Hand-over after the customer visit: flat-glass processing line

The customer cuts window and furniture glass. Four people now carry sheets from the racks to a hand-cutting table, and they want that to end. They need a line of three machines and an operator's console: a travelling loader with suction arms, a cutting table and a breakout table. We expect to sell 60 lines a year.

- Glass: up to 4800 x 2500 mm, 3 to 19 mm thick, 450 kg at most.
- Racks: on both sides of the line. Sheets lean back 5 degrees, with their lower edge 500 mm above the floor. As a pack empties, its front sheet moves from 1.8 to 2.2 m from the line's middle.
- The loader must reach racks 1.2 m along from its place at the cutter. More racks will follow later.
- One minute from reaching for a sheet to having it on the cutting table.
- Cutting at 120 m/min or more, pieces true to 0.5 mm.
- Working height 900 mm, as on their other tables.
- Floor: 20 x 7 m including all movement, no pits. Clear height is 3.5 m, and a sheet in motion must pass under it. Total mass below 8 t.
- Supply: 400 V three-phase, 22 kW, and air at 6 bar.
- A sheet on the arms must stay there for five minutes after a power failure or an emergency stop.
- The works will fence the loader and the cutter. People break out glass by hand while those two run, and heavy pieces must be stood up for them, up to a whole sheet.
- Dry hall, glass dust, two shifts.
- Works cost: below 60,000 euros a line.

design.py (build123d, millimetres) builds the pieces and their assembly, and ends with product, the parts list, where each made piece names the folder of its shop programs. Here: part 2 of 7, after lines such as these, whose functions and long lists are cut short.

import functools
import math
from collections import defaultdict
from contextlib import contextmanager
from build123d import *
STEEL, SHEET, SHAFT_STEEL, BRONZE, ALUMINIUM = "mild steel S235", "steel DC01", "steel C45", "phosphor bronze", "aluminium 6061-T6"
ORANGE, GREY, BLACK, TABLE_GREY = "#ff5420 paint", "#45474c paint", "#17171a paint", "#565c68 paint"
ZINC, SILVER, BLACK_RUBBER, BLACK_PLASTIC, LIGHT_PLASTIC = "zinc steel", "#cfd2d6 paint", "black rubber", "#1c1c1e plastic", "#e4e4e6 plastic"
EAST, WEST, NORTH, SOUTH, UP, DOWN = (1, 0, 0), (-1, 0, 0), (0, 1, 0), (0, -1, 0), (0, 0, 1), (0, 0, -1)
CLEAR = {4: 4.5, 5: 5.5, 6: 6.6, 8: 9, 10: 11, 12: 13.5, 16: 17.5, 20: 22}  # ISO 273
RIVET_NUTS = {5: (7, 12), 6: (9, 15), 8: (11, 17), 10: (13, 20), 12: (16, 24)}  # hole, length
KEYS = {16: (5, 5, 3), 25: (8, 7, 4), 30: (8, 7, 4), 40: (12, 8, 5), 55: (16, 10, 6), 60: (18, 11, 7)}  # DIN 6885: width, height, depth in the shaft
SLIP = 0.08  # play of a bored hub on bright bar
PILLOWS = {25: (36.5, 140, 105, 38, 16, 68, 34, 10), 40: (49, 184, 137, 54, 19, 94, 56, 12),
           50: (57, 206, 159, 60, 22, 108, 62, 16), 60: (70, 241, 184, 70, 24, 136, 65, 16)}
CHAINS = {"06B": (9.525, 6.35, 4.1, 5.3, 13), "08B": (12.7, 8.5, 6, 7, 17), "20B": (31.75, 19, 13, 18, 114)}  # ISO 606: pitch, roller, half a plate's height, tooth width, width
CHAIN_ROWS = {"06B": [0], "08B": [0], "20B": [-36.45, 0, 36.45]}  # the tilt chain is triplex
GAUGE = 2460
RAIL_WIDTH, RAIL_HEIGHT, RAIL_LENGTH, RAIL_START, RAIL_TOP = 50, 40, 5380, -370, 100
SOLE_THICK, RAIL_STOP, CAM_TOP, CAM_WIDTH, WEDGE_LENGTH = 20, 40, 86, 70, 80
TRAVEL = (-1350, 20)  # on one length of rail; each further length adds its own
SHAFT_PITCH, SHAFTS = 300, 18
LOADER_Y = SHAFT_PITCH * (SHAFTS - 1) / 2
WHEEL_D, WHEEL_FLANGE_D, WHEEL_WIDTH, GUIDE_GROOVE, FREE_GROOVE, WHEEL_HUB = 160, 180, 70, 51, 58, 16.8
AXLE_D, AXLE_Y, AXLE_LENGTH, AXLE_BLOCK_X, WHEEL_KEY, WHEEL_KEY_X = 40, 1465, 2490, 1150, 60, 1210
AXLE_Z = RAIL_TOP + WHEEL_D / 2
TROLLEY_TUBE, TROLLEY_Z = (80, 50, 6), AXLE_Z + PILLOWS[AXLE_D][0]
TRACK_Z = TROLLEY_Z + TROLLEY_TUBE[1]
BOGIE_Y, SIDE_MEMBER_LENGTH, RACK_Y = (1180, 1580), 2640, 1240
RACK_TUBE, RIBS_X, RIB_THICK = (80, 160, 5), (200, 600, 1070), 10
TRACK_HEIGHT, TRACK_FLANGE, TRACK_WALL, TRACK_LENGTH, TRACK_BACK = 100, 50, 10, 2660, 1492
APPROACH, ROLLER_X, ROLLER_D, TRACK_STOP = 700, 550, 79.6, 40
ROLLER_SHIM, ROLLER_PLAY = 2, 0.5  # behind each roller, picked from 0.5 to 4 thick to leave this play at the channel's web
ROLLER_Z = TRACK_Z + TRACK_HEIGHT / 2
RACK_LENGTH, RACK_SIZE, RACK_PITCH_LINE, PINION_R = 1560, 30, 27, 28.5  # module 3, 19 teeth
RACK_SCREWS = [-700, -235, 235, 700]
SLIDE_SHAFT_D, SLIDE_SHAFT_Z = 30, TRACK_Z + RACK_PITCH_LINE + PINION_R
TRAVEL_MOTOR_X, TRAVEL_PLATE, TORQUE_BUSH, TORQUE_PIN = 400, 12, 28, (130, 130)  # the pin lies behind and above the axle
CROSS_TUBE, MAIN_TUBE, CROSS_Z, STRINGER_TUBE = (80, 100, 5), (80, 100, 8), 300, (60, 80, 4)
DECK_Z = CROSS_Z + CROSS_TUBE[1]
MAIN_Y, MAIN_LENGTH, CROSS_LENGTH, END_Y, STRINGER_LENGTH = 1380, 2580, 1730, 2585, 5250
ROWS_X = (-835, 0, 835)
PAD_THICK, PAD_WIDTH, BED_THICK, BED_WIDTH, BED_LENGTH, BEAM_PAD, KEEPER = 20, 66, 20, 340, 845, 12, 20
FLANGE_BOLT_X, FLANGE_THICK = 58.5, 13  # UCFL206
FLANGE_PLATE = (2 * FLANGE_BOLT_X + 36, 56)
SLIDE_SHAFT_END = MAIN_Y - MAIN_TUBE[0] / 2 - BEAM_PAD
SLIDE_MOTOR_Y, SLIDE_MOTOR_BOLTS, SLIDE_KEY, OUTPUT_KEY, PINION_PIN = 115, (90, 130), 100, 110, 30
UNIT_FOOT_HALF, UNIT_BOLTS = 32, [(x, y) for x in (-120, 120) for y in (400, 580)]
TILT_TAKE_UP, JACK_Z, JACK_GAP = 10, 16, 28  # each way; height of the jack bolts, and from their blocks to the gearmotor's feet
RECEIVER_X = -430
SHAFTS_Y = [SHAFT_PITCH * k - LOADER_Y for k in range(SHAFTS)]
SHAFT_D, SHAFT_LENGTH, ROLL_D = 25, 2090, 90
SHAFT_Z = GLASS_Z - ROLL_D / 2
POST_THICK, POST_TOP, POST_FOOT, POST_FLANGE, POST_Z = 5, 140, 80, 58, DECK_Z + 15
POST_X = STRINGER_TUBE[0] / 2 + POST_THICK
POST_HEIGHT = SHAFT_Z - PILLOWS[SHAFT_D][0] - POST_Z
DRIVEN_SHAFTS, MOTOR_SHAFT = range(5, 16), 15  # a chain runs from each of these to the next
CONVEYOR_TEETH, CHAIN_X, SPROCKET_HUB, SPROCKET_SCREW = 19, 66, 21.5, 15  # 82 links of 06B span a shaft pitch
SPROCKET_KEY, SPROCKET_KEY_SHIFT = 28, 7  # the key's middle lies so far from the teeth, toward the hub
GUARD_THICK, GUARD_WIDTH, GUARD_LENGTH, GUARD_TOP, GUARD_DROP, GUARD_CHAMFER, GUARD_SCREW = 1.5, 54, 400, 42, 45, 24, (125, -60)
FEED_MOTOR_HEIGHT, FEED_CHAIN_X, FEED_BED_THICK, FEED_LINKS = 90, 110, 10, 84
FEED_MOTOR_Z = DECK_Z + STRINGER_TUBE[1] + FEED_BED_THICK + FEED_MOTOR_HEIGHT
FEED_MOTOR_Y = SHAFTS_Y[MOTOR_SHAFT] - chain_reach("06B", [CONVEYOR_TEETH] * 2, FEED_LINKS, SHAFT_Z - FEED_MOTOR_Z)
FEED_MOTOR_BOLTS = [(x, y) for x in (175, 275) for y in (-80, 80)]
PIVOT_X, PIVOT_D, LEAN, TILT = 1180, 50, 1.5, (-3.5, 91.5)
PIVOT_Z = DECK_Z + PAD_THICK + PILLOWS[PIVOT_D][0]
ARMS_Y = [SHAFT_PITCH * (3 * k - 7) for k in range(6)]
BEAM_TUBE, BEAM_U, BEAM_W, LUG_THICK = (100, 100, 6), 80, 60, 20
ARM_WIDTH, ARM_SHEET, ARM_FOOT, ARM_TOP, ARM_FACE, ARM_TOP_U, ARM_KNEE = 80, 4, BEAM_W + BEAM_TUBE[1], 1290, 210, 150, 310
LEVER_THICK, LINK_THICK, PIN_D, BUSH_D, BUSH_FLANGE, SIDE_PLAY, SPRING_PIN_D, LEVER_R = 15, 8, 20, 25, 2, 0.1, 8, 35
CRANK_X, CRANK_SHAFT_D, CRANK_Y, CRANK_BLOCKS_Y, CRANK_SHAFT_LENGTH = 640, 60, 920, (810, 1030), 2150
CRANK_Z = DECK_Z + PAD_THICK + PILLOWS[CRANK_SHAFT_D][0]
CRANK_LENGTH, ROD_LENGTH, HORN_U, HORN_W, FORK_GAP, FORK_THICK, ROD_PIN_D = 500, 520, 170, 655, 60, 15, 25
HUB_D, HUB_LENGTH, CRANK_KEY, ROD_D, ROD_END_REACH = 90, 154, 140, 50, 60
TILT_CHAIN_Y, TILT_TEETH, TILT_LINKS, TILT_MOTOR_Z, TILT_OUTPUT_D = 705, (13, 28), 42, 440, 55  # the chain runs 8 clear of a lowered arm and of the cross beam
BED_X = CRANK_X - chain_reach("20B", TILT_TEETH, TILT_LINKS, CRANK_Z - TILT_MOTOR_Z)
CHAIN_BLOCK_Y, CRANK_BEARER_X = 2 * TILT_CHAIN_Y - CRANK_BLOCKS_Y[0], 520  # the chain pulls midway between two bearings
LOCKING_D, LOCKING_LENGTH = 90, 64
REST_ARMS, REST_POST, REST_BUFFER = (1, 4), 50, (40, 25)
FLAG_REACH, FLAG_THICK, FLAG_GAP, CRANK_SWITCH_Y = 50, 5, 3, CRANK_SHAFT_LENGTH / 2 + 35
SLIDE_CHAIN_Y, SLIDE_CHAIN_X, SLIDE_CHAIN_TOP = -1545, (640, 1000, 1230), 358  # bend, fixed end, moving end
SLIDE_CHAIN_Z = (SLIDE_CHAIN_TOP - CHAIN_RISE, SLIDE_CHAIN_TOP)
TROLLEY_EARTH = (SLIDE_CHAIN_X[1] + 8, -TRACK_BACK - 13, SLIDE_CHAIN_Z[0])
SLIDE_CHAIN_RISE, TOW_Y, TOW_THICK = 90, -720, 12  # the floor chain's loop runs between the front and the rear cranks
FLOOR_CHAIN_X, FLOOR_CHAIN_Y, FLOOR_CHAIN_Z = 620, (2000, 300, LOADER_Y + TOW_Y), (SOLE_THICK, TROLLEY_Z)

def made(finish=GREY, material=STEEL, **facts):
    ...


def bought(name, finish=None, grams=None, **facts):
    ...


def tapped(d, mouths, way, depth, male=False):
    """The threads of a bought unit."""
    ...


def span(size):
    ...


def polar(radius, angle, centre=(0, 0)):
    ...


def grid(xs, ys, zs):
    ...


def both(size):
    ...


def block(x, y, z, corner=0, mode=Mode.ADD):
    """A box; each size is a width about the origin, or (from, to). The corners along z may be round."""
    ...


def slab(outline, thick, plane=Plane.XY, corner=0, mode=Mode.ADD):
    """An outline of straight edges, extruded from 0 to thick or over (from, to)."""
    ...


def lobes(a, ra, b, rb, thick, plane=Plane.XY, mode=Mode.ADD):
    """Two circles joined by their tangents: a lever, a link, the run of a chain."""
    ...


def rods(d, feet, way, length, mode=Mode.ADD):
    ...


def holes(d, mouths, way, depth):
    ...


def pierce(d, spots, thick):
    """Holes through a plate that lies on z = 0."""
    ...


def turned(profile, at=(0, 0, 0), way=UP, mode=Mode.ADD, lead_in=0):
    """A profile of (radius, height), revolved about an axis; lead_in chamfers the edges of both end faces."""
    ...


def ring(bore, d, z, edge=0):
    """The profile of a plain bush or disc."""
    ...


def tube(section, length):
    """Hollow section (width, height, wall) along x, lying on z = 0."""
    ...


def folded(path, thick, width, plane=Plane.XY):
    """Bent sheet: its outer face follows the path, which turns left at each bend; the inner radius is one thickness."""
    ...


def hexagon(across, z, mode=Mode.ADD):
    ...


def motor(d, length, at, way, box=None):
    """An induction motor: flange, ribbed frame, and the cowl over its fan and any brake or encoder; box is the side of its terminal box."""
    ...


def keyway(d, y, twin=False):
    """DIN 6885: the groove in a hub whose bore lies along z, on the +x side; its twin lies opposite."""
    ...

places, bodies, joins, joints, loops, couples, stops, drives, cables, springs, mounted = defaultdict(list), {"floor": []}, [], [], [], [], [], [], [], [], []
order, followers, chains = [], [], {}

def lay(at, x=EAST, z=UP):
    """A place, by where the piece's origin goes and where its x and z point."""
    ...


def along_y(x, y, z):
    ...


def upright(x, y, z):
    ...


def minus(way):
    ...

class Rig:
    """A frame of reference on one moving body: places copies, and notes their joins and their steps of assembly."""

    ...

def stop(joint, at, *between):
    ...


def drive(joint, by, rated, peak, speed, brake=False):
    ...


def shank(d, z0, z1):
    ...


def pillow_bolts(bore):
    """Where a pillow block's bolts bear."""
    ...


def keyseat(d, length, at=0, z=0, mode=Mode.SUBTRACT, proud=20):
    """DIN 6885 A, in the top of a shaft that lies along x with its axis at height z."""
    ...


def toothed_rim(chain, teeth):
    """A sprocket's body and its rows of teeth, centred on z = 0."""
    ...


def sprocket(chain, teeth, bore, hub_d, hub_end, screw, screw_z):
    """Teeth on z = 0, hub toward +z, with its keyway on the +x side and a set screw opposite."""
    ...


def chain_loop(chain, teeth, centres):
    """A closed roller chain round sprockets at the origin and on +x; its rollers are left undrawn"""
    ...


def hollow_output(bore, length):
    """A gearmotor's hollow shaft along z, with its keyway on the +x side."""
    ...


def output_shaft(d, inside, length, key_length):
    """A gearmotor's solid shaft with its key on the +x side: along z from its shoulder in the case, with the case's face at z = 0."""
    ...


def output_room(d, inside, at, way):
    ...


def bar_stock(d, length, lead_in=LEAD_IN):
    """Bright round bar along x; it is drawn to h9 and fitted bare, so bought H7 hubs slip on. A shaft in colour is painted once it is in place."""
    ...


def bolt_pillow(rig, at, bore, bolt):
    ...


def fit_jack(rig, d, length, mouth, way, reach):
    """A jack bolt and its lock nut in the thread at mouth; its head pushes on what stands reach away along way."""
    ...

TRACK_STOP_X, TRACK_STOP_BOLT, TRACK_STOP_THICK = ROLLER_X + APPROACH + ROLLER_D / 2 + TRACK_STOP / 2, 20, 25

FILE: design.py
def axle_bearer(length):
    with BuildPart() as bearer:
        tube(TROLLEY_TUBE, length)
        holes(RIVET_NUTS[12][0], [(AXLE_Y + x, 0, 0) for x, _, _ in pillow_bolts(AXLE_D)], UP, TROLLEY_TUBE[2])
    return bearer.part


RACK_BEAM_FACE, RACK_BEAM_Z = RACK_Y + RACK_TUBE[0] / 2, TRACK_Z - RACK_TUBE[1]


@made()
def make_bogie_tube():
    return axle_bearer(BOGIE_Y)


@made()
def make_axle_hanger():
    """It carries an axle's middle bearing, which keeps the axle's bow near 1 mm"""
    return axle_bearer((RACK_BEAM_FACE, BOGIE_Y[1]))


@made()
def make_trolley_rib():
    """Ribs set the channel on the rack beam, so that rollers and rack sag together, by 1 mm, and the mesh stays"""
    end, over_axle = TRACK_BACK - 6, AXLE_Z + AXLE_D
    return bare_plate([(RACK_BEAM_FACE, RACK_BEAM_Z + 10), (AXLE_Y - AXLE_D, over_axle), (end, over_axle), (end, TRACK_Z), (RACK_BEAM_FACE, TRACK_Z)], RIB_THICK)


@made()
def make_side_member():
    with BuildPart() as member:
        tube(TROLLEY_TUBE, SIDE_MEMBER_LENGTH)
    return member.part


@made()
def make_rack_beam():
    with BuildPart() as beam:
        tube(RACK_TUBE, 2 * AXLE_BLOCK_X - TROLLEY_TUBE[0])
        holes(RIVET_NUTS[8][0], grid(RACK_SCREWS, [0], [RACK_TUBE[1]]), DOWN, RACK_TUBE[2])
    return beam.part


WHEEL_COVER, SWITCH_X, SWITCH_SCREWS, SWITCH_CASE = (1040, 1330, 110, 6), 1312, (-70, -40), 30
SWITCH_STROKE, SWITCH_ROLLER = (-4, 2), 15  # docked, the plunger is 4 in, and it switches at 2


@made(TABLE_GREY)
def make_wheel_cover():
    inner, outer, width, thick = WHEEL_COVER
    with BuildPart() as cover:
        block((inner, outer), width, (0, thick), corner=20)
        pierce(5, grid([SWITCH_X], both(TRACK_BACK + width / 2 - AXLE_Y + SWITCH_SCREWS[0]), [0]), thick)
        pierce(5, grid([SWITCH_X], both(TRACK_BACK + width / 2 - AXLE_Y + SWITCH_SCREWS[1]), [0]), thick)
    return cover.part


TRAVEL_SWITCH, SWITCH_NECK = "limit switch with long neck and roller plunger, 24 V 3 A", CAM_TOP + 45


@bought(TRAVEL_SWITCH, BLACK_PLASTIC, 280)
def make_travel_switch():
    """It hangs under a wheel cover, with its plunger on the z axis."""
    with BuildPart() as switch:
        block(36, (SWITCH_SCREWS[0] - 20, 18), (TRACK_Z - SWITCH_CASE, TRACK_Z), corner=4)
        rods(24, [(0, 0, SWITCH_NECK)], UP, TRACK_Z - SWITCH_NECK)
        holes(10.05, [(0, 0, SWITCH_NECK)], UP, 20)
        holes(16.05, [(0, 0, SWITCH_NECK + 20 + SWITCH_STROKE[0])], UP, 10 + SWITCH_STROKE[1] - SWITCH_STROKE[0])
        holes(CLEAR[5], grid([0], SWITCH_SCREWS, [TRACK_Z]), DOWN, SWITCH_CASE)
    return switch.part


@bought(TRAVEL_SWITCH, "blackened steel", 70)
def make_switch_plunger():
    with BuildPart() as plunger:
        turned([(0, CAM_TOP + SWITCH_ROLLER), (5, CAM_TOP + SWITCH_ROLLER), (5, SWITCH_NECK + 20), (8, SWITCH_NECK + 20), (8, SWITCH_NECK + 30), (0, SWITCH_NECK + 30)])
        rods(2 * SWITCH_ROLLER, [(-7, 0, CAM_TOP + SWITCH_ROLLER)], EAST, 14)
    return plunger.part


def fit_travel_switch(trolley, x, cam):
    case = trolley.on(at=Pos(x, -AXLE_Y))
    plunger = case.on("left switch" if x < 0 else "right switch")
    unit = case.step([case.place("Travel switch"), plunger.place("Switch plunger")], DOWN, 60)
    case.screws("Cap screw M5x35", grid([0], SWITCH_SCREWS, [TRACK_Z - SWITCH_CASE]), DOWN)
    case.joint(plunger.body, "slide", plunger, (0, 0, SWITCH_NECK), UP, SWITCH_STROKE)
    followers.append({"joint": plunger.body, "between": [unit[1], cam], "toward": -1})
    for end in SWITCH_STROKE:
        stop(plunger.body, end, *unit)


@made()
def make_travel_motor_plate():
    """On the channel's back, measured from the axle: it holds the gearmotor's torque arm."""
    back, low, (y, z) = TRACK_BACK - AXLE_Y, TRACK_Z - AXLE_Z + 6, TORQUE_PIN
    return bare_plate([(back, low), (y + 25, low), (y + 25, z + 25), (back, low + TRACK_HEIGHT - 12)], TRAVEL_PLATE, spots=[(12, [TORQUE_PIN])])


TRAVEL_MOTOR = "hollow-shaft bevel brake gear motor 400 V 1.5 kW 24:1 with absolute encoder and rubber-bushed torque arm"


@bought(TRAVEL_MOTOR, GREY, 42000)
def make_travel_gearmotor():
    """It rides on the axle and follows its bow."""
    with BuildPart() as unit:
        block(129.8, (-75, 130), (-90, 80), corner=12)
        lobes((80, 55), 40, TORQUE_PIN, 18, span(12), Plane.YZ)
        rods(44, [(-TORQUE_BUSH / 2, *TORQUE_PIN)], EAST, TORQUE_BUSH)
        motor(170, 400, (0, 130, -10), NORTH, EAST)
        holes(AXLE_D + 16.1, [(-70, 0, 0)], EAST, 140)
        holes(CLEAR[12], [(-TORQUE_BUSH / 2, *TORQUE_PIN)], EAST, TORQUE_BUSH)
    return unit.part


@bought(TRAVEL_MOTOR, "steel")
def make_travel_output():
    return hollow_output(AXLE_D, 130)


@made(GREY, SHAFT_STEEL)
def make_axle():
    with BuildPart() as axle:
        bar_stock(AXLE_D, AXLE_LENGTH)
        for x in both(WHEEL_KEY_X):
            keyseat(AXLE_D, WHEEL_KEY, x)
        keyseat(AXLE_D, OUTPUT_KEY, TRAVEL_MOTOR_X)
    return axle.part


def travel_wheel(gap):
    """Flanged on both sides; the hub reaches up to the pillow block."""
    tread, flange, half, groove, hub = WHEEL_D / 2, WHEEL_FLANGE_D / 2, WHEEL_WIDTH / 2, gap / 2, WHEEL_WIDTH / 2 + WHEEL_HUB
    with BuildPart() as wheel:
        turned([((AXLE_D + SLIP) / 2, -half), (flange, -half), (flange, -groove), (tread, -groove), (tread, groove), (flange, groove), (flange, half), (35, half), (35, hub), ((AXLE_D + SLIP) / 2, hub)], lead_in=1)
        keyway(AXLE_D, (-half, hub))
        holes(8, [(0, 0, half + WHEEL_HUB / 2)], WEST, 35)
    return wheel.part


@made("blackened steel", SHAFT_STEEL)
def make_guide_wheel():
    """The right rail guides the loader."""
    return travel_wheel(GUIDE_GROOVE)


@made("blackened steel", SHAFT_STEEL)
def make_free_wheel():
    """On the left rail; its wide groove takes up the error of the gauge."""
    return travel_wheel(FREE_GROOVE)


APPROACH_RACK = "rack and pinion set, module 3, 19 teeth"


@bought(APPROACH_RACK, "steel")
def make_approach_rack():
    """Its teeth and the pinion's are left undrawn"""
    with BuildPart() as rack:
        block(RACK_LENGTH, RACK_SIZE, (0, RACK_PITCH_LINE - 0.2))
        pierce(CLEAR[8], grid(RACK_SCREWS, [0], [0]), RACK_SIZE)
        holes(14, grid(RACK_SCREWS, [0], [14]), UP, RACK_SIZE)
    return rack.part


@bought(APPROACH_RACK, "steel")
def make_approach_pinion():
    """Its hub reaches up to the flange bearing."""
    bore, hub = SLIDE_SHAFT_D / 2, SLIDE_SHAFT_END - RACK_Y - 40.2
    with BuildPart() as pinion:
        turned([(bore, -15), (PINION_R, -15), (PINION_R, 15), (25, 15), (25, hub), (bore, hub)])
        holes(SPRING_PIN_D, [(25, 0, PINION_PIN)], WEST, 50)
    return pinion.part


def build_trolley(stop_blocks, cams):
    trolley = Rig("trolley", Pos(0, LOADER_Y))
    halves = [trolley.on(at=Rot(0, 0, turn)) for turn in (0, 180)]
    cover_y, racks, wheels = TRACK_BACK + WHEEL_COVER[2] / 2, [], []
    with trolley.group("trolley"):
        members = []
        for half in halves:
            beam = half.put("Rack beam", (0, RACK_Y, RACK_BEAM_Z))
            bogies = [half.put("Bogie tube", along_y(x, 0, TROLLEY_Z), weld=beam) for x in both(AXLE_BLOCK_X)]
            middle = half.put("Axle hanger", along_y(0, 0, TROLLEY_Z), NORTH, weld=beam)
            ribs = half.put_all("Trolley rib", [lay((x - RIB_THICK / 2, 0, 0), NORTH, EAST) for reach in RIBS_X for x in both(reach)], NORTH, weld=beam)
            channel = half.put("Track channel", lay((0, TRACK_BACK, ROLLER_Z), EAST, SOUTH), weld=[*bogies, middle, *ribs])
            for bogie, turn in zip(bogies, (180, 0)):
                half.put("Wheel cover", Pos(0, cover_y, TRACK_Z) * Rot(0, 0, turn), weld=[bogie, channel])
            other = half.on(at=Rot(0, 0, 180))
            hangers = other.put_all("Tray hanger", [lay((x, -TRACK_BACK, 0), EAST, SOUTH) for x in (250, 900)], SOUTH, weld=channel)
            tray = other.put("Chain tray", (0, 0, SLIDE_CHAIN_Z[0] - 6), DOWN, weld=hangers)
            if half is halves[1]:
                trolley.earth(TROLLEY_EARTH, UP, tray)
            for bogie, x in zip([*bogies, middle], [*both(AXLE_BLOCK_X), 0]):
                half.rivet_nuts(12, [(x, AXLE_Y + y, TROLLEY_Z) for y, _, _ in pillow_bolts(AXLE_D)], DOWN, bogie)
            half.rivet_nuts(8, grid(RACK_SCREWS, [RACK_Y], [TRACK_Z]), UP, beam)
            if half is halves[0]:
                half.put("Travel motor plate", lay((TRAVEL_MOTOR_X + TORQUE_BUSH / 2, AXLE_Y, AXLE_Z), NORTH, EAST), NORTH, weld=channel)
                members = bogies
            else:
                for x, pair in zip(both(GAUGE / 2), zip(members, reversed(bogies))):
                    member = trolley.put("Side member", along_y(x, 0, TROLLEY_Z), weld=pair)
                trolley.put("Chain tow", (FLOOR_CHAIN_X, TOW_Y, TROLLEY_Z - TOW_THICK), DOWN, weld=member)
        for half, end in zip(halves, ("rear", "front")):
            axle = half.on(f"{end} axle", Pos(0, AXLE_Y, AXLE_Z))
            under = half.on(at=Pos(0, AXLE_Y, AXLE_Z))
            blocks = [lay((x, 0, 0), NORTH, DOWN) for x in (*both(AXLE_BLOCK_X), 0)]
            with under.group(f"{end} axle", DOWN):
                axle.put("Axle")
                under.put("Axle pillow block", blocks[2], WEST, AXLE_LENGTH / 2 + 50)
                if end == "rear":
                    axle.put("Output key", (TRAVEL_MOTOR_X, 0, 0))
                    gearmotor = [under.place("Travel gearmotor", (TRAVEL_MOTOR_X, 0, 0)), axle.place("Travel output", lay((TRAVEL_MOTOR_X, 0, 0), UP, EAST))]
                    under.step(gearmotor, EAST, 1000)
                for at, way in zip(blocks, (WEST, EAST)):
                    under.put("Axle pillow block", at, way)
                    hub = axle.on(at=lay(Vector(way) * GAUGE / 2, UP, minus(way)))
                    axle.put("Wheel key", Vector(way) * WHEEL_KEY_X)
                    guiding = hub.point((0, 0, 0))[0] > 0
                    wheel = hub.put("Guide wheel" if guiding else "Free wheel", way=DOWN)
                    hub.screws("Set screw M8x12", [(-AXLE_D / 2 - 12, 0, WHEEL_WIDTH / 2 + WHEEL_HUB / 2)], WEST)
                    if guiding:
                        wheels.append(wheel)
            for at in blocks:
                bolt_pillow(under, at, AXLE_D, "Bolt M12x40")
            trolley.joint(f"{end} axle", "hinge", axle, (0, AXLE_Y if end == "rear" else -AXLE_Y, AXLE_Z), WEST)
            couples.append({"follows": f"{end} axle", "drive": "travel", "between": [wheels[-1], "Rail-2"], "friction": True})
            racks.append(half.put("Approach rack", (0, RACK_Y, TRACK_Z)))
            half.screws("Cap screw M8x30", grid(RACK_SCREWS, [RACK_Y], [TRACK_Z + 14]))
        trolley.screws("Bolt M12x40", [(TRAVEL_MOTOR_X - TORQUE_BUSH / 2, AXLE_Y + TORQUE_PIN[0], AXLE_Z + TORQUE_PIN[1])], WEST)
        for x, cam in zip(both(SWITCH_X), cams):
            fit_travel_switch(trolley, x, cam)
    Rig("floor").joint("travel", "slide", trolley, (0, LOADER_Y, RAIL_TOP), NORTH, TRAVEL, lifts_off=True)
    stop("travel", TRAVEL[0], wheels[1], stop_blocks[0])
    stop("travel", TRAVEL[1], wheels[0], stop_blocks[1])
    drive("travel", gearmotor, 2800, 4500, 500, brake=True)
    return trolley, racks


# ================================================================ carriage
ROLLER_BOLTS_X = [x + dx for x in both(ROLLER_X) for dx in both(FLANGE_BOLT_X)]


def slide_shaft_way():
    holes(34, [(0, -CROSS_TUBE[0] / 2, SLIDE_SHAFT_Z - CROSS_Z)], NORTH, CROSS_TUBE[0])


@made()
def make_main_beam():
    """The pads for the rollers lie on its +y face, and that for the slide shaft's bearing on its -y face."""
    half, wall = MAIN_TUBE[0] / 2, MAIN_TUBE[2]
    with BuildPart() as beam:
        tube(MAIN_TUBE, MAIN_LENGTH)
        slide_shaft_way()
        holes(CLEAR[12], grid(ROLLER_BOLTS_X, [half], [ROLLER_Z - CROSS_Z]), SOUTH, wall)
        holes(CLEAR[12], grid(both(FLANGE_BOLT_X), [-half], [SLIDE_SHAFT_Z - CROSS_Z]), NORTH, wall)
    return beam.part


@made()
def make_beam_pad():
    with BuildPart() as pad:
        block(*FLANGE_PLATE, (0, BEAM_PAD), corner=6)
        pierce(34, [(0, 0)], BEAM_PAD)
        pierce(12, grid(both(FLANGE_BOLT_X), [0], [0]), BEAM_PAD)
    return pad.part


@made()
def make_cross_beam():
    with BuildPart() as beam:
        tube(CROSS_TUBE, CROSS_LENGTH)
        slide_shaft_way()
    return beam.part


@made()
def make_middle_beam():
    with BuildPart() as beam:
        tube(CROSS_TUBE, CROSS_LENGTH)
        slide_shaft_way()
        holes(RIVET_NUTS[10][0], grid(SLIDE_MOTOR_BOLTS, [CROSS_TUBE[0] / 2], [SLIDE_SHAFT_Z - CROSS_Z]), SOUTH, CROSS_TUBE[2])
        holes(RIVET_NUTS[10][0], grid([RECEIVER_X - 30, RECEIVER_X + 30], [0], [CROSS_TUBE[1]]), DOWN, CROSS_TUBE[2])
    return beam.part


@made()
def make_stringer():
    with BuildPart() as stringer:
        tube(STRINGER_TUBE, STRINGER_LENGTH)
    return stringer.part


@made()
def make_stringer_cap():
    return bare_plate(oblong(STRINGER_TUBE[0] - 2, STRINGER_TUBE[1] - 2), 3, 5)


@made()
def make_crank_bearer():
    """From a drive bed to the stringer, under the bearing on the tilt chain's inner side"""
    return cut_tube(CROSS_TUBE, (CRANK_BEARER_X, CROSS_LENGTH / 2))


def bearing_pad(bore, spare):
    with BuildPart() as pad:
        block(PILLOWS[bore][1] + 2 * spare, PAD_WIDTH, (0, PAD_THICK), corner=5)
        pierce(PILLOWS[bore][7], pillow_bolts(bore), PAD_THICK)
    return pad.part


@made()
def make_pivot_pad():
    return bearing_pad(PIVOT_D, 0)


@made()
def make_crank_pad():
    return bearing_pad(CRANK_SHAFT_D, KEEPER + 6)


@made()
def make_keeper():
    """Welded against a foot, it takes the tilt chain's pull of 27 kN, or 26 kN from the breakout table's ram, off the bolts"""
    with BuildPart() as keeper:
        block(54, KEEPER, (0, KEEPER))
    return keeper.part


@made()
def make_jack_block():
    """Its bolt sets the tilt chain's tension, and takes the chain's pull off the gearmotor's bolts"""
    with BuildPart() as lug:
        block(54, KEEPER, (0, 40))
        holes(16, [(0, -KEEPER / 2, JACK_Z)], NORTH, KEEPER)
    return lug.part


@made()
def make_drive_bed():
    with BuildPart() as bed:
        block(BED_WIDTH, (3, BED_LENGTH), (0, BED_THICK), corner=5)
        block((-215, CRANK_BEARER_X - BED_X + 80), (UNIT_BOLTS[0][1] - 40, CHAIN_BLOCK_Y + 45), (0, BED_THICK), corner=5)
        pierce(16, UNIT_BOLTS, BED_THICK)
        block(120, (90, 330), (0, BED_THICK), corner=20, mode=Mode.SUBTRACT)
    return bed.part


@made()
def make_shaft_post():
    """Its web stands on x = 0 and up, and its flange lies under the pillow block, toward -x."""
    with BuildPart() as post:
        folded([(0, 0), (0, POST_HEIGHT), (-POST_FLANGE, POST_HEIGHT)], POST_THICK, POST_TOP, Plane.XZ)
        for side in (-1, 1):
            slab([(side * POST_FOOT / 2, 0), (side * POST_TOP / 2, 0), (side * POST_TOP / 2, POST_HEIGHT - 70)], (-POST_THICK, 0), Plane.YZ, mode=Mode.SUBTRACT)
        holes(CLEAR[10], [(-POST_X, x, POST_HEIGHT) for x, _, _ in pillow_bolts(SHAFT_D)], DOWN, POST_THICK)
        holes(5, grid([0], both(SHAFT_PITCH / 2 - GUARD_SCREW[0]), [SHAFT_Z + GUARD_SCREW[1] - POST_Z]), WEST, POST_THICK)
    return post.part


@made()
def make_feed_motor_beam():
    with BuildPart() as beam:
        tube(STRINGER_TUBE, (STRINGER_TUBE[0] / 2, ROWS_X[2] - STRINGER_TUBE[0] / 2))
    return beam.part


@made()
def make_feed_motor_bed():
    with BuildPart() as bed:
        block((FEED_MOTOR_FACE, 480), 200, (0, FEED_BED_THICK), corner=5)
        pierce(10, FEED_MOTOR_BOLTS, FEED_BED_THICK)
        blind_thread(5, [(FEED_MOTOR_FACE, y, FEED_BED_THICK / 2) for y, _ in FEED_GUARD_SCREWS], EAST, 10)
    return bed.part


@made(ZINC, SHEET)
def make_roller_shim():
    """It takes up the scatter of the two welded frames, between the carriage's pads and the trolley's channels"""
    return bare_plate(oblong(*FLANGE_PLATE), ROLLER_SHIM, 6, [(CLEAR[12], grid(both(FLANGE_BOLT_X), [0], [0]))])


@bought("combined roller bearing 80 with adjustable side roller, on a flange plate", "steel", 2400)
def make_carriage_roller():
    reach = TRACK_BACK - TRACK_WALL - MAIN_Y - MAIN_TUBE[0] / 2 - BEAM_PAD - ROLLER_SHIM - ROLLER_PLAY
    with BuildPart() as roller:
        block(*FLANGE_PLATE, (0, 14), corner=6)
        turned([(0, 14), (22, 14), (22, 20), (ROLLER_D / 2, 20), (ROLLER_D / 2, reach - 4), (22, reach - 4), (22, reach), (0, reach)])
        pierce(CLEAR[12], grid(both(FLANGE_BOLT_X), [0], [0]), 14)
    return roller.part


def half_shaft(d, middle, end, key_length, pins):
    """Two of these meet in a gearmotor's hollow shaft at middle, and slide onto one key there."""
    with BuildPart() as shaft:
        bar_stock(d, tuple(sorted((middle + math.copysign(0.1, end - middle), end))))
        keyseat(d, key_length, middle)
        holes(SPRING_PIN_D, grid(pins, [0], [d / 2]), DOWN, d)
    return shaft.part


@made("steel", SHAFT_STEEL)
def make_long_slide_shaft():
    return half_shaft(SLIDE_SHAFT_D, SLIDE_MOTOR_Y, -SLIDE_SHAFT_END, SLIDE_KEY, [-RACK_Y - PINION_PIN])


@made("steel", SHAFT_STEEL)
def make_short_slide_shaft():
    return half_shaft(SLIDE_SHAFT_D, SLIDE_MOTOR_Y, SLIDE_SHAFT_END, SLIDE_KEY, [RACK_Y + PINION_PIN])


SLIDE_MOTOR = "hollow-shaft worm brake gear motor 400 V 0.75 kW 28:1 with absolute encoder"


@bought(SLIDE_MOTOR, GREY, 19000)
def make_slide_gearmotor():
    face = CROSS_TUBE[0] / 2
    with BuildPart() as unit:
        block((-65, 60), (SLIDE_MOTOR_Y - 54.9, SLIDE_MOTOR_Y + 54.9), (-50, 60), corner=10)
        block((-50, 150), (face, face + 12), (-30, 45))
        block((40, 60), (face, SLIDE_MOTOR_Y), (-30, 45))
        block((-65, -40), (SLIDE_MOTOR_Y - 50, SLIDE_MOTOR_Y + 50), (0, 95))
        motor(140, 280, (-65, SLIDE_MOTOR_Y, 45), WEST, UP)
        holes(SLIDE_SHAFT_D + 16.1, [(0, face, 0)], NORTH, 200)
        holes(CLEAR[10], grid(SLIDE_MOTOR_BOLTS, [face], [0]), NORTH, 12)
    return unit.part


@bought(SLIDE_MOTOR, "steel")
def make_slide_output():
    return hollow_output(SLIDE_SHAFT_D, 110)


def unit_feet(take_up=0):
    """The cast feet of a unit on a drive bed."""
    for x in both(UNIT_BOLTS[-1][0]):
        block((x - UNIT_FOOT_HALF, x + UNIT_FOOT_HALF), (UNIT_BOLTS[0][1] - 25, UNIT_BOLTS[-1][1] + 25), (0, 24))
    block(220, (UNIT_BOLTS[0][1] - 20, UNIT_BOLTS[-1][1] + 20), (0, 24))
    pierce(CLEAR[16], UNIT_BOLTS, 24)
    for x, y in UNIT_BOLTS if take_up else ():
        lobes((x - take_up, y), CLEAR[16] / 2, (x + take_up, y), CLEAR[16] / 2, 24, mode=Mode.SUBTRACT)


TILT_MOTOR = "helical brake gear motor 400 V 2.2 kW 200:1 with absolute encoder, slotted feet and keyed shaft in reinforced bearings"
TILT_MOTOR_BACK, TILT_MOTOR_FACE, TILT_PINION_SCREW = 380, TILT_CHAIN_Y - 62, CHAIN_ROWS["20B"][-1] / 2


@bought(TILT_MOTOR, "#5a5f63 paint", 92000)
def make_tilt_gearmotor():
    axis = TILT_MOTOR_Z - CROSS_Z
    with BuildPart() as unit:
        unit_feet(TILT_TAKE_UP)
        slab([(-92, 24), (92, 24), (98, axis + 60), (60, axis + 115), (-60, axis + 115), (-98, axis + 60)], (-TILT_MOTOR_FACE + 10, -TILT_MOTOR_BACK), Plane.XZ, corner=14)
        rods(140, [(0, TILT_MOTOR_FACE, axis)], SOUTH, 12)
        motor(180, 330, (0, TILT_MOTOR_BACK, axis), SOUTH, UP)
        output_room(TILT_OUTPUT_D, 60, (0, TILT_MOTOR_FACE, axis), NORTH)
    return unit.part


@bought(TILT_MOTOR, "steel", 3000)
def make_tilt_output():
    return output_shaft(TILT_OUTPUT_D, 60, 120, 110)


@bought("sprocket 20B-3, 13 teeth, bore 55", "blackened steel", threads=tapped(10, [(-53, 0, TILT_PINION_SCREW)], EAST, 25.5))
def make_tilt_pinion():
    return sprocket("20B", TILT_TEETH[0], TILT_OUTPUT_D, 85, CHAINS["20B"][4] / 2, 10, TILT_PINION_SCREW)


@bought("sprocket 20B-3, 28 teeth, bore 90 H8", "#4a5058 paint")
def make_tilt_sprocket():
    half = CHAINS["20B"][4] / 2
    with BuildPart() as wheel:
        toothed_rim("20B", TILT_TEETH[1])
        holes(LOCKING_D, [(0, 0, -half)], UP, 2 * half)
        for way in (UP, DOWN):
            holes(210, [Vector(way) * LOCKING_LENGTH / 2], way, half)
    return wheel.part


@bought("keyless shaft clamp (locking assembly) 60 x 90 x 64, self-centring, 8200 N m, with its nine screws M8", "steel", 1600)
def make_locking_assembly():
    """Its cones grip shaft and sprocket without play: the heaviest sheet asks 3800 N m, which turn round in each stroke"""
    with BuildPart() as cones:
        turned(ring(CRANK_SHAFT_D, LOCKING_D, LOCKING_LENGTH), lead_in=0.5)
        rods(13, [(*polar((CRANK_SHAFT_D + LOCKING_D) / 4, 20 + 40 * k), LOCKING_LENGTH / 2) for k in range(9)], UP, 8)
        block((0, LOCKING_D), 2, LOCKING_LENGTH, mode=Mode.SUBTRACT)
    return cones.part


@bought(f"roller chain 20B-3, {TILT_LINKS} links", "blackened steel", 14500)
def make_tilt_chain():
    """It breaks at 250 kN, nine times its pull with the heaviest sheet, and its joints bear 30 MPa."""
    return chain_loop("20B", TILT_TEETH, math.dist((BED_X, TILT_MOTOR_Z), (CRANK_X, CRANK_Z)))


@bought("rotary vane vacuum pump 40 m3/h 400 V 1.1 kW with filter and check valve", "#3a3a3e paint", 38000)
def make_vacuum_pump():
    with BuildPart() as pump:
        unit_feet()
        block(190, (370, 690), (24, 215), corner=18)
        motor(165, 290, (0, 370, 115), SOUTH)
        turned([(0, 0), (20, 0), (20, 12), (55, 12), (55, 58), (45, 66), (0, 66)], (0, 450, 215))
        rods(70, [(0, 690, 110)], NORTH, 45)
    return pump.part


@bought("vacuum receiver 7 l with foot and vacuum switch", BLACK, 6000)
def make_vacuum_receiver():
    with BuildPart() as tank:
        block(100, (-30, 250), (0, 8), corner=6)
        block(40, (90, 250), (8, 20))
        turned([(0, 0), (35, 6), (60, 30), (60, 630), (35, 654), (0, 660)], (0, 60, 70), NORTH)
        turned([(0, 3), (34, 9), (57, 31), (57, 629), (34, 651), (0, 657)], (0, 60, 70), NORTH, Mode.SUBTRACT)
        pierce(CLEAR[10], grid(both(30), [0], [0]), 8)
    return tank.part


@made("steel", SHAFT_STEEL)
def make_crank_shaft():
    """Two opposite keys to each crank: the one beside the chain takes 2800 N m, with 130 MPa on their flanks."""
    width, _, depth = KEYS[CRANK_SHAFT_D]
    with BuildPart() as shaft:
        bar_stock(CRANK_SHAFT_D, CRANK_SHAFT_LENGTH)
        for way in (UP, DOWN):
            with BuildSketch(Plane(origin=(0, 0, 0), x_dir=EAST, z_dir=way).offset(CRANK_SHAFT_D / 2 - depth)):
                with Locations(*[(x, 0) for x in both(CRANK_Y)]):
                    SlotOverall(CRANK_KEY, width)
            extrude(amount=depth, mode=Mode.SUBTRACT)
        blind_thread(10, [(CRANK_SHAFT_LENGTH / 2, 0, 0)], WEST, 24)
    return shaft.part


@made(GREY, "structural steel S355")
def make_crank_hub():
    bore, r, shoulder, end = (CRANK_SHAFT_D + SLIP) / 2, HUB_D / 2, FORK_GAP / 2, HUB_LENGTH / 2
    with BuildPart() as hub:
        turned([(bore, -end), (r, -end), (r, -shoulder), (r + 8, -shoulder), (r + 8, shoulder), (r, shoulder), (r, end), (bore, end)], lead_in=1)
        keyway(CRANK_SHAFT_D, HUB_LENGTH, twin=True)
        holes(10, [(0, 0, 0)], SOUTH, r + 8)
    return hub.part


@made()
def make_crank_cheek():
    with BuildPart() as cheek:
        lobes((0, 0), 80, (CRANK_LENGTH, 0), 52, FORK_THICK)
        pierce(HUB_D + 0.5, [(0, 0)], FORK_THICK)
        pierce(ROD_PIN_D, [(CRANK_LENGTH, 0)], FORK_THICK)
    return cheek.part


def linkage(tilt):
    """The pins on horn and crank as (x, z), with the bank tilted so far from its drawn lean."""
    horn = polar(math.hypot(HORN_U, HORN_W), math.degrees(math.atan2(HORN_W, HORN_U)) - LEAN + tilt, (PIVOT_X, PIVOT_Z))
    apart = math.dist(horn, (CRANK_X, CRANK_Z))
    angle = math.degrees(math.atan2(horn[1] - CRANK_Z, horn[0] - CRANK_X) + math.acos((CRANK_LENGTH ** 2 + apart ** 2 - ROD_LENGTH ** 2) / (2 * CRANK_LENGTH * apart)))
    return horn, polar(CRANK_LENGTH, angle, (CRANK_X, CRANK_Z)), angle


CRANK_RANGE = [round(linkage(tilt)[2] - linkage(0)[2], 1) for tilt in TILT]


FLAG_ANGLE = -90 - sum(CRANK_RANGE) / 2
CRANK_SWITCHES = [(x, CRANK_SWITCH_Y, z) for x, z in (polar(FLAG_REACH, FLAG_ANGLE + end, (0, CRANK_Z)) for end in CRANK_RANGE)]


@made(ZINC)
def make_crank_flag():
    """Clamped on the crank shaft's end; it stands before a switch at each end of the tilt."""
    with BuildPart() as flag:
        lobes((0, 0), 22, (FLAG_REACH, 0), 10, FLAG_THICK)
        pierce(CLEAR[10], [(0, 0)], FLAG_THICK)
    return flag.part


@made()
def make_switch_bracket():
    """Welded to the cross beam under the crank shaft's end."""
    face, low = CRANK_BLOCKS_Y[1] + CROSS_TUBE[0] / 2, DECK_Z - 20
    with BuildPart() as bracket:
        folded([(face, low), (CRANK_SWITCH_Y, low), (CRANK_SWITCH_Y, CRANK_Z + 25)], POST_THICK, 2 * FLAG_REACH + 40, Plane.YZ)
        holes(18, CRANK_SWITCHES, SOUTH, POST_THICK)
        holes(30, [(0, CRANK_SWITCH_Y, CRANK_Z)], SOUTH, POST_THICK)  # for the socket that sets the flag
    return bracket.part


@bought("inductive end switch M18x1 with lock nut and plug, 24 V, 5 of range", "nickel", 70, threads=tapped(18, [(0, 0, 0)], DOWN, 25, True))
def make_crank_switch():
    tip = CRANK_SHAFT_LENGTH / 2 + FLAG_THICK + FLAG_GAP - CRANK_SWITCH_Y
    with BuildPart() as switch:
        turned([(0, tip), (9, tip), (9, 25), (7, 25), (7, 45), (0, 45)], lead_in=0.5)
        hexagon(24, (0, 4))
    return switch.part

def fit_tilt_drive(half, side, plate, pad, stringer):
    """Gearmotor, chain and crank shaft of one bank; plate and pad are those that the chain pulls together."""
    bed = half.on(at=Pos(BED_X, 0, CROSS_Z))
    jacks = [(Vector(x + way[0] * (UNIT_FOOT_HALF + JACK_GAP), y), way) for (x, y), way in zip(UNIT_BOLTS[::3], (WEST, EAST))]
    bed.put_all("Jack block", [along_y(*(at + Vector(way) * KEEPER / 2)) for at, way in jacks], weld=plate)
    bearer = half.put("Crank bearer", (0, CHAIN_BLOCK_Y, CROSS_Z), EAST, 400, weld=[plate, stringer])
    inner_pad = half.put("Crank pad", (CRANK_X, CHAIN_BLOCK_Y, DECK_Z), weld=bearer)
    for y, seat in ((CHAIN_BLOCK_Y, inner_pad), (CRANK_BLOCKS_Y[0], pad)):
        half.put("Keeper", along_y(CRANK_X - (PILLOWS[CRANK_SHAFT_D][1] + KEEPER) / 2, y, DECK_Z + PAD_THICK), weld=seat)
    for at, way in jacks:
        fit_jack(bed, 16, 50, at + Vector(UP) * JACK_Z, minus(way), JACK_GAP)
    output = half.on(f"{side} tilt motor", lay((BED_X, TILT_MOTOR_FACE, TILT_MOTOR_Z), DOWN, NORTH))
    with half.group(f"{side} tilt gearmotor"):
        gearmotor = half.step([bed.place("Tilt gearmotor"), output.place("Tilt output")])
        hub = output.on(at=lay((0, 0, TILT_CHAIN_Y - TILT_MOTOR_FACE), EAST, DOWN))
        pinion = hub.put("Tilt pinion", way=DOWN)
        hub.screws("Set screw M10x20", [(-TILT_OUTPUT_D / 2 - 20, 0, TILT_PINION_SCREW)], WEST)
    bed.screws("Bolt M16x40", [(x, y, 24) for x, y in UNIT_BOLTS])
    # The crank's frame: x along the shaft, z toward the pin.
    crank = half.on(f"{side} crank", Pos(CRANK_X, 0, CRANK_Z) * Rot(0, 90 - linkage(0)[2], 0) * Rot(0, 0, 90))
    blocks = {y: Pos(CRANK_X, y, CRANK_Z) for y in (CHAIN_BLOCK_Y, *both(CRANK_BLOCKS_Y[0]), *both(CRANK_BLOCKS_Y[1]))}
    cheeks = {}
    with half.group(f"{side} crank shaft"):
        shaft = crank.put("Crank shaft")
        half.put("Crank pillow block", blocks[CHAIN_BLOCK_Y], NORTH, 550)
        hub = crank.on(at=lay((TILT_CHAIN_Y, 0, 0), UP, WEST))
        cones = hub.put("Locking assembly", way=DOWN, travel=450, clamp=shaft)
        wheel = hub.put("Tilt sprocket", way=DOWN, travel=450, clamp=cones)
        for end, way in ((-1, SOUTH), (1, NORTH)):
            half.put("Crank pillow block", blocks[end * CRANK_BLOCKS_Y[0]], way)
            for face in (UP, DOWN):
                crank.put("Crank key", lay((end * CRANK_Y, 0, 0), EAST, face), face)
            hub = crank.on(at=lay((end * CRANK_Y, 0, 0), UP, (end, 0, 0)))
            with hub.group(f"{side} crank {end:+}"):
                boss = hub.put("Crank hub")
                cheeks[end] = [hub.put("Crank cheek", lay((0, 0, z[2] * FORK_GAP / 2), EAST, z), z, weld=boss) for z in (UP, DOWN)]
            hub.screws("Set screw M10x20", [(0, -CRANK_SHAFT_D / 2 - 20, 0)], SOUTH)
            half.put("Crank pillow block", blocks[end * CRANK_BLOCKS_Y[1]], way)
        flag = half.on(crank.body, Pos(CRANK_X, CRANK_SHAFT_LENGTH / 2, CRANK_Z) * Rot(0, -FLAG_ANGLE, 0) * lay((0, 0, 0), EAST, NORTH))
        flag.put("Crank flag", travel=30)
        flag.screws("Bolt M10x25", [(0, 0, FLAG_THICK)])
    for at in blocks.values():
        bolt_pillow(half, at, CRANK_SHAFT_D, "Bolt M16x40")
    half.on(at=Pos(CRANK_X, 0)).screws("Crank switch", CRANK_SWITCHES, NORTH)
    chain = half.put("Tilt chain", lay((BED_X, TILT_CHAIN_Y, TILT_MOTOR_Z), (CRANK_X - BED_X, 0, CRANK_Z - TILT_MOTOR_Z), SOUTH), "wound")
    half.joint(f"{side} crank", "hinge", crank, (CRANK_X, 0, CRANK_Z), SOUTH, CRANK_RANGE)
    half.joint(f"{side} tilt motor", "hinge", output, (BED_X, TILT_MOTOR_FACE, TILT_MOTOR_Z), SOUTH)
    couples.append({"follows": f"{side} tilt motor", "drive": f"{side} crank", "between": [pinion, wheel], "belt": chain})
    drive(f"{side} crank", gearmotor, 5300, 8000, 20, brake=True)


REST_W = PIVOT_X - ROWS_X[2] - REST_BUFFER[0] / 2
REST_FOOT = DECK_Z + STRINGER_TUBE[1]
REST_HEIGHT = round(PIVOT_Z + BEAM_U + (ARM_TOP_U - BEAM_U) * (REST_W - ARM_FOOT) / (ARM_TOP - ARM_FOOT) - REST_BUFFER[1] - REST_FOOT)


@made()
def make_rest_post():
    """On an outer stringer, under an arm of the flat bank"""
    with BuildPart() as post:
        block((0, REST_HEIGHT), REST_POST, REST_POST)
        blind_thread(10, [(REST_HEIGHT, 0, 0)], WEST, 20)
    return post.part


@bought("polyurethane buffer 40 x 25, stud M10", BLACK_RUBBER, 70, threads=tapped(10, [(0, 0, 0)], DOWN, 16, True))
def make_rest_buffer():
    r, height = REST_BUFFER[0] / 2, REST_BUFFER[1]
    with BuildPart() as buffer:
        turned([*shank(10, -16, 0), (r, 0), (r, height), (0, height)])
    return buffer.part


def fit_rests(half, stringer):
    spots = [(ROWS_X[2], ARMS_Y[k]) for k in REST_ARMS]
    half.put_all("Rest post", [upright(x, y, REST_FOOT) for x, y in spots], weld=stringer)
    half.screws("Rest buffer", [(x, y, REST_FOOT + REST_HEIGHT) for x, y in spots])


def build_carriage(trolley, racks):
    carriage = trolley.on("carriage")
    halves = {"right": carriage, "left": carriage.on(at=Rot(0, 0, 180))}
    face, pads = CROSS_TUBE[0] / 2, {}
    with carriage.group("carriage", WEST, 2800):
        middle = carriage.put("Middle beam", (0, 0, CROSS_Z))
        stringers = carriage.put_all("Stringer", [along_y(x, 0, DECK_Z) for x in ROWS_X], weld=middle)
        beams = {y: carriage.put("Cross beam", (0, y, CROSS_Z), DOWN, weld=stringers) for reach in (*CRANK_BLOCKS_Y, END_Y) for y in both(reach)}
        for half in halves.values():
            main = half.put("Main beam", (0, MAIN_Y, CROSS_Z), DOWN, weld=stringers)
            half.put_all("Pivot pad", grid(both(PIVOT_X), [MAIN_Y], [DECK_Z]), weld=main)
            half.put_all("Beam pad", [lay((x, MAIN_Y + face, ROLLER_Z), EAST, NORTH) for x in both(ROLLER_X)], NORTH, weld=main)
            half.put("Beam pad", lay((0, MAIN_Y - face, SLIDE_SHAFT_Z), EAST, SOUTH), SOUTH, weld=main)
            half.put("Chain arm", lay((30 - SLIDE_CHAIN_X[2], MAIN_Y + face, SLIDE_CHAIN_Z[1] + SLIDE_CHAIN_RISE), WEST), NORTH, weld=main)
        for y in [y for reach in CRANK_BLOCKS_Y for y in both(reach)]:
            pads[y] = carriage.put_all("Crank pad", grid(both(CRANK_X), [y], [DECK_Z]), weld=beams[y])
        for half, end in zip(halves.values(), (1, -1)):
            half.put("Switch bracket", (CRANK_X, 0, 0), NORTH, 50, weld=beams[end * CRANK_BLOCKS_Y[1]])
        beds = [carriage.put("Drive bed", lay((x, 0, CROSS_Z - BED_THICK), (end, 0, 0)), DOWN, weld=[middle, beams[end * CRANK_BLOCKS_Y[0]]]) for x, end in ((BED_X, 1), (-BED_X, -1), (BED_X, -1))]
        beam = carriage.put("Feed motor beam", (0, FEED_MOTOR_Y, DECK_Z), weld=stringers[1:])
        carriage.put("Feed motor bed", (0, FEED_MOTOR_Y, DECK_Z + STRINGER_TUBE[1]), weld=beam)
        for x, stringer in zip(ROWS_X, stringers):
            out = WEST if x < 0 else EAST
            carriage.put_all("Shaft post", [lay((x + out[0] * POST_X, y, POST_Z), out) for y in SHAFTS_Y], weld=stringer)
            for way in (SOUTH, NORTH) if x else (NORTH,):
                carriage.put("Stringer cap", lay((x, way[1] * STRINGER_LENGTH / 2, DECK_Z + STRINGER_TUBE[1] / 2), EAST, way), way, weld=stringer)
        weld_cabinet_posts(carriage, beams[-END_Y])
        # approach drive
        shaft = carriage.on("slide shaft", Pos(0, 0, SLIDE_SHAFT_Z))
        level = carriage.on(at=Pos(0, 0, SLIDE_SHAFT_Z))
        level.rivet_nuts(10, grid(SLIDE_MOTOR_BOLTS, [face], [0]), NORTH, middle)
        gearmotor = level.step([level.place("Slide gearmotor"), shaft.place("Slide output", lay((0, SLIDE_MOTOR_Y, 0), UP, NORTH))], [(0, 100, 0), (-20, 0, 0), (0, 0, -400)])
        shaft.put("Slide key", along_y(0, SLIDE_MOTOR_Y, 0), NORTH, 120)
        level.screws("Bolt M10x30", grid(SLIDE_MOTOR_BOLTS, [face + 12], [0]), NORTH)
        rollers, hubs = [], []
        for half in halves.values():
            half.put("Flange bearing", lay((0, SLIDE_SHAFT_END, SLIDE_SHAFT_Z), EAST, SOUTH), DOWN)
            half.screws("Bolt M12x30", grid(both(FLANGE_BOLT_X), [SLIDE_SHAFT_END - FLANGE_THICK], [SLIDE_SHAFT_Z]), SOUTH)
            hubs.append(half.on("slide shaft", lay((0, RACK_Y, SLIDE_SHAFT_Z), UP, NORTH)))
            seats = [lay((x, MAIN_Y + face + BEAM_PAD, ROLLER_Z), EAST, NORTH) for x in both(ROLLER_X)]
            half.put_all("Roller shim", seats, NORTH)
            rollers.append(half.put_all("Carriage roller", [seat * Pos(0, 0, ROLLER_SHIM) for seat in seats], NORTH))
            half.screws("Bolt M12x30", grid(ROLLER_BOLTS_X, [MAIN_Y + face + BEAM_PAD + ROLLER_SHIM + 14], [ROLLER_Z]), NORTH)
        pinions = [hub.put("Approach pinion", way=WEST) for hub in hubs]
        for name, way, pinion in zip(("Short slide shaft", "Long slide shaft"), (NORTH, SOUTH), pinions):
            bar = shaft.put(name, along_y(0, 0, 0), way, 1600)
            shaft.put("Pinion pin", Vector(way) * (RACK_Y + PINION_PIN), DOWN, 70, press=[bar, pinion])
        for (side, half), bed, pad, stringer in zip(halves.items(), beds, (pads[CRANK_BLOCKS_Y[0]][1], pads[-CRANK_BLOCKS_Y[0]][0]), stringers[::-2]):
            fit_rests(half, stringer)
            fit_tilt_drive(half, side, bed, pad, stringer)
        pump = carriage.on(at=lay((BED_X, 0, CROSS_Z), WEST))
        pump.put("Vacuum pump")
        pump.screws("Bolt M16x40", [(x, y, 24) for x, y in UNIT_BOLTS])
        carriage.rivet_nuts(10, grid([RECEIVER_X - 30, RECEIVER_X + 30], [0], [DECK_Z]), UP, middle)
        carriage.put("Vacuum receiver", (RECEIVER_X, 0, DECK_Z))
        carriage.screws("Bolt M10x25", grid([RECEIVER_X - 30, RECEIVER_X + 30], [0], [DECK_Z + 8]))
    for half in (trolley.on(at=Rot(0, 0, 180)), trolley):
        blocks = [half.put("Track stop", lay((x, TRACK_BACK - TRACK_WALL, ROLLER_Z), EAST, SOUTH), (x / TRACK_STOP_X, 0, 0)) for x in both(TRACK_STOP_X)]
        half.screws("Bolt M12x30", grid(both(TRACK_STOP_X), [TRACK_BACK], [ROLLER_Z - TRACK_STOP_BOLT, ROLLER_Z + TRACK_STOP_BOLT]), NORTH)
    trolley.joint("approach", "slide", carriage, (0, 0, ROLLER_Z), EAST, both(APPROACH))
    for end, roller, buffer in zip(both(APPROACH), rollers[0], blocks):
        stop("approach", end, roller, buffer)
    carriage.joint("slide shaft", "hinge", shaft, (0, 0, SLIDE_SHAFT_Z), NORTH)
    couples.append({"follows": "slide shaft", "drive": "approach", "ratio": math.degrees(1 / PINION_R), "between": [pinions[0], racks[0]], "unit": True})
    drive("approach", gearmotor, 3600, 5400, 150, brake=True)
    return carriage, halves


# ================================================================ conveyor
CONVEYOR_KEYS_X = sorted([*(x + math.copysign(CHAIN_X - SPROCKET_KEY_SHIFT, x) for x in ROWS_X), FEED_CHAIN_X + SPROCKET_KEY_SHIFT])


@made("chrome", SHAFT_STEEL)
def make_conveyor_shaft():
    """It has a keyseat at each place where a sprocket can sit."""
    with BuildPart() as shaft:
        bar_stock(SHAFT_D, SHAFT_LENGTH)
        for x in CONVEYOR_KEYS_X:
            keyseat(SHAFT_D, SPROCKET_KEY, x)
    return shaft.part


@made("chrome", SHAFT_STEEL)
def make_idler_shaft():
    with BuildPart() as shaft:
        bar_stock(SHAFT_D, SHAFT_LENGTH)
    return shaft.part


@bought("conveyor wheel 90 x 25, polyurethane tread on a slit clamp hub with its screw", "#333336 plastic", 150, material="PA6-GF30")
def make_conveyor_wheel():
    bore, r = SHAFT_D / 2, ROLL_D / 2
    with BuildPart() as wheel:
        turned([(bore, -12), (18, -12), (19, -10), (r - 3, -8), (r, -4), (r, 4), (r - 3, 8), (21, 10), (21, 21), (bore, 21)])
        block((0, 22), 1.5, (10, 21), mode=Mode.SUBTRACT)
        rods(4, [(17, -8, 15.5)], NORTH, 16)
        rods(7, [(17, 8, 15.5)], NORTH, 8)
    return wheel.part


SPROCKET_THREAD = tapped(8, [(-22, 0, SPROCKET_SCREW)], EAST, 9.5)


@bought("sprocket 06B-1, 19 teeth, bore 25", "blackened steel", threads=SPROCKET_THREAD)
def make_conveyor_sprocket():
    return sprocket("06B", CONVEYOR_TEETH, SHAFT_D, 44, SPROCKET_HUB, 8, SPROCKET_SCREW)


@bought("roller chain 06B-1, 82 links", "blackened steel", 320)
def make_conveyor_chain():
    return chain_loop("06B", [CONVEYOR_TEETH] * 2, SHAFT_PITCH)


@bought(f"roller chain 06B-1, {FEED_LINKS} links", "blackened steel", 330)
def make_feed_chain():
    return chain_loop("06B", [CONVEYOR_TEETH] * 2, math.dist((FEED_MOTOR_Y, FEED_MOTOR_Z), (SHAFTS_Y[MOTOR_SHAFT], SHAFT_Z)))


FEED_MOTOR, FEED_MOTOR_FACE = "helical gear motor 400 V 0.75 kW 15:1", 145


@bought(FEED_MOTOR, "#5a5f63 paint", 21000)
def make_feed_gearmotor():
    with BuildPart() as unit:
        block((155, 295), 190, (-FEED_MOTOR_HEIGHT, 14 - FEED_MOTOR_HEIGHT), corner=8)
        block((FEED_MOTOR_FACE, 300), 126, (10 - FEED_MOTOR_HEIGHT, 70), corner=14)
        motor(150, 250, (300, 0, 0), EAST, UP)
        output_room(SHAFT_D, 40, (FEED_MOTOR_FACE, 0, 0), WEST)
        holes(CLEAR[10], [(x, y, -FEED_MOTOR_HEIGHT) for x, y in FEED_MOTOR_BOLTS], UP, 14)
    return unit.part


@bought(FEED_MOTOR, "steel", 500)
def make_feed_output():
    return output_shaft(SHAFT_D, 40, 50, 40)


def guard_outline(drop):
    half = GUARD_LENGTH / 2
    return [(half, -drop), (half, GUARD_TOP - GUARD_CHAMFER), (half - GUARD_CHAMFER, GUARD_TOP), (GUARD_CHAMFER - half, GUARD_TOP), (-half, GUARD_TOP - GUARD_CHAMFER), (-half, -drop)]


def guard_wall(drop, screws):
    with BuildPart() as wall:
        slab(guard_outline(drop), GUARD_THICK, corner=2 * GUARD_THICK)
        for x in both(SHAFT_PITCH / 2):
            lobes((x, 0), 15, (x, -2 * drop), 15, GUARD_THICK, mode=Mode.SUBTRACT)
        if screws:
            for x in both(GUARD_SCREW[0]):
                pierce(CLEAR[5], [(x, GUARD_SCREW[1])], GUARD_THICK)
    return wall.part


@made(ORANGE, SHEET)
def make_guard_inner_wall():
    return guard_wall(12 - GUARD_SCREW[1], True)


@made(ORANGE, SHEET)
def make_guard_outer_wall():
    return guard_wall(GUARD_DROP, False)


@made(ORANGE, SHEET)
def make_guard_band():
    with BuildPart() as band:
        folded(guard_outline(GUARD_DROP - 3), GUARD_THICK, (GUARD_THICK, GUARD_WIDTH - GUARD_THICK))
    return band.part


FEED_SHAFT = (SHAFTS_Y[MOTOR_SHAFT] - FEED_MOTOR_Y, SHAFT_Z - FEED_MOTOR_Z)  # from the motor's shaft
FEED_GUARD_HALF, FEED_GUARD_SCREWS = 50, [(y, -FEED_MOTOR_HEIGHT - FEED_BED_THICK / 2) for y in both(42)]


def feed_guard_outline(drop):
    (y, z), half = FEED_SHAFT, FEED_GUARD_HALF
    return [(y + half, z - drop), (y + half, z + GUARD_TOP - GUARD_CHAMFER), (y + half - GUARD_CHAMFER, z + GUARD_TOP), (y - 32, z + GUARD_TOP), (-half, 15), (-half, -drop)]


def feed_guard_wall(foot):
    with BuildPart() as wall:
        slab([*feed_guard_outline(GUARD_DROP)[:-1], (-FEED_GUARD_HALF, foot), (FEED_GUARD_HALF, foot), (FEED_GUARD_HALF, -20)], GUARD_THICK, corner=2 * GUARD_THICK)
        for y, z in ((0, 0), FEED_SHAFT):
            lobes((y, z), 15, (y, z - 200), 15, GUARD_THICK, mode=Mode.SUBTRACT)
    return wall.part


@made(GREY, SHEET)
def make_feed_guard_wall():
    return feed_guard_wall(-GUARD_DROP)


@made(GREY, SHEET)
def make_feed_guard_back():
    """It reaches down to the edge of the motor's bed, astride the beam."""
    under = -FEED_MOTOR_HEIGHT - FEED_BED_THICK
    with BuildPart() as wall:
        add(feed_guard_wall(under - 5))
        block(STRINGER_TUBE[0] + 6, (under - 5, under + 3), (0, GUARD_THICK), mode=Mode.SUBTRACT)
        pierce(CLEAR[5], FEED_GUARD_SCREWS, GUARD_THICK)
    return wall.part


@made(GREY, SHEET)
def make_feed_guard_band():
    with BuildPart() as band:
        folded(feed_guard_outline(GUARD_DROP - 3), GUARD_THICK, (GUARD_THICK, GUARD_WIDTH - GUARD_THICK))
    return band.part


def chain_row(gap):
    """The row of posts that carries the chain behind this shaft: the one that no arm passes there."""
    return ROWS_X[(2, 0, 1)[gap % 3]]


def fit_sprocket(rig, x, hub_way, shaft_end, name="Conveyor sprocket", with_key=True):
    """A gearmotor's shaft brings its own key."""
    if with_key:
        rig.put("Sprocket key", lay((x + hub_way[0] * SPROCKET_KEY_SHIFT, 0, 0), EAST, DOWN), DOWN, 60)
    hub = rig.on(at=lay((x, 0, 0), DOWN, hub_way))
    wheel = hub.put(name, way=UP if (shaft_end - x) * hub_way[0] > 0 else DOWN, travel=abs(shaft_end - x) + 30)
    hub.screws("Set screw M8x8", [(-SHAFT_D / 2 - 8, 0, SPROCKET_SCREW)], WEST)
    return wheel
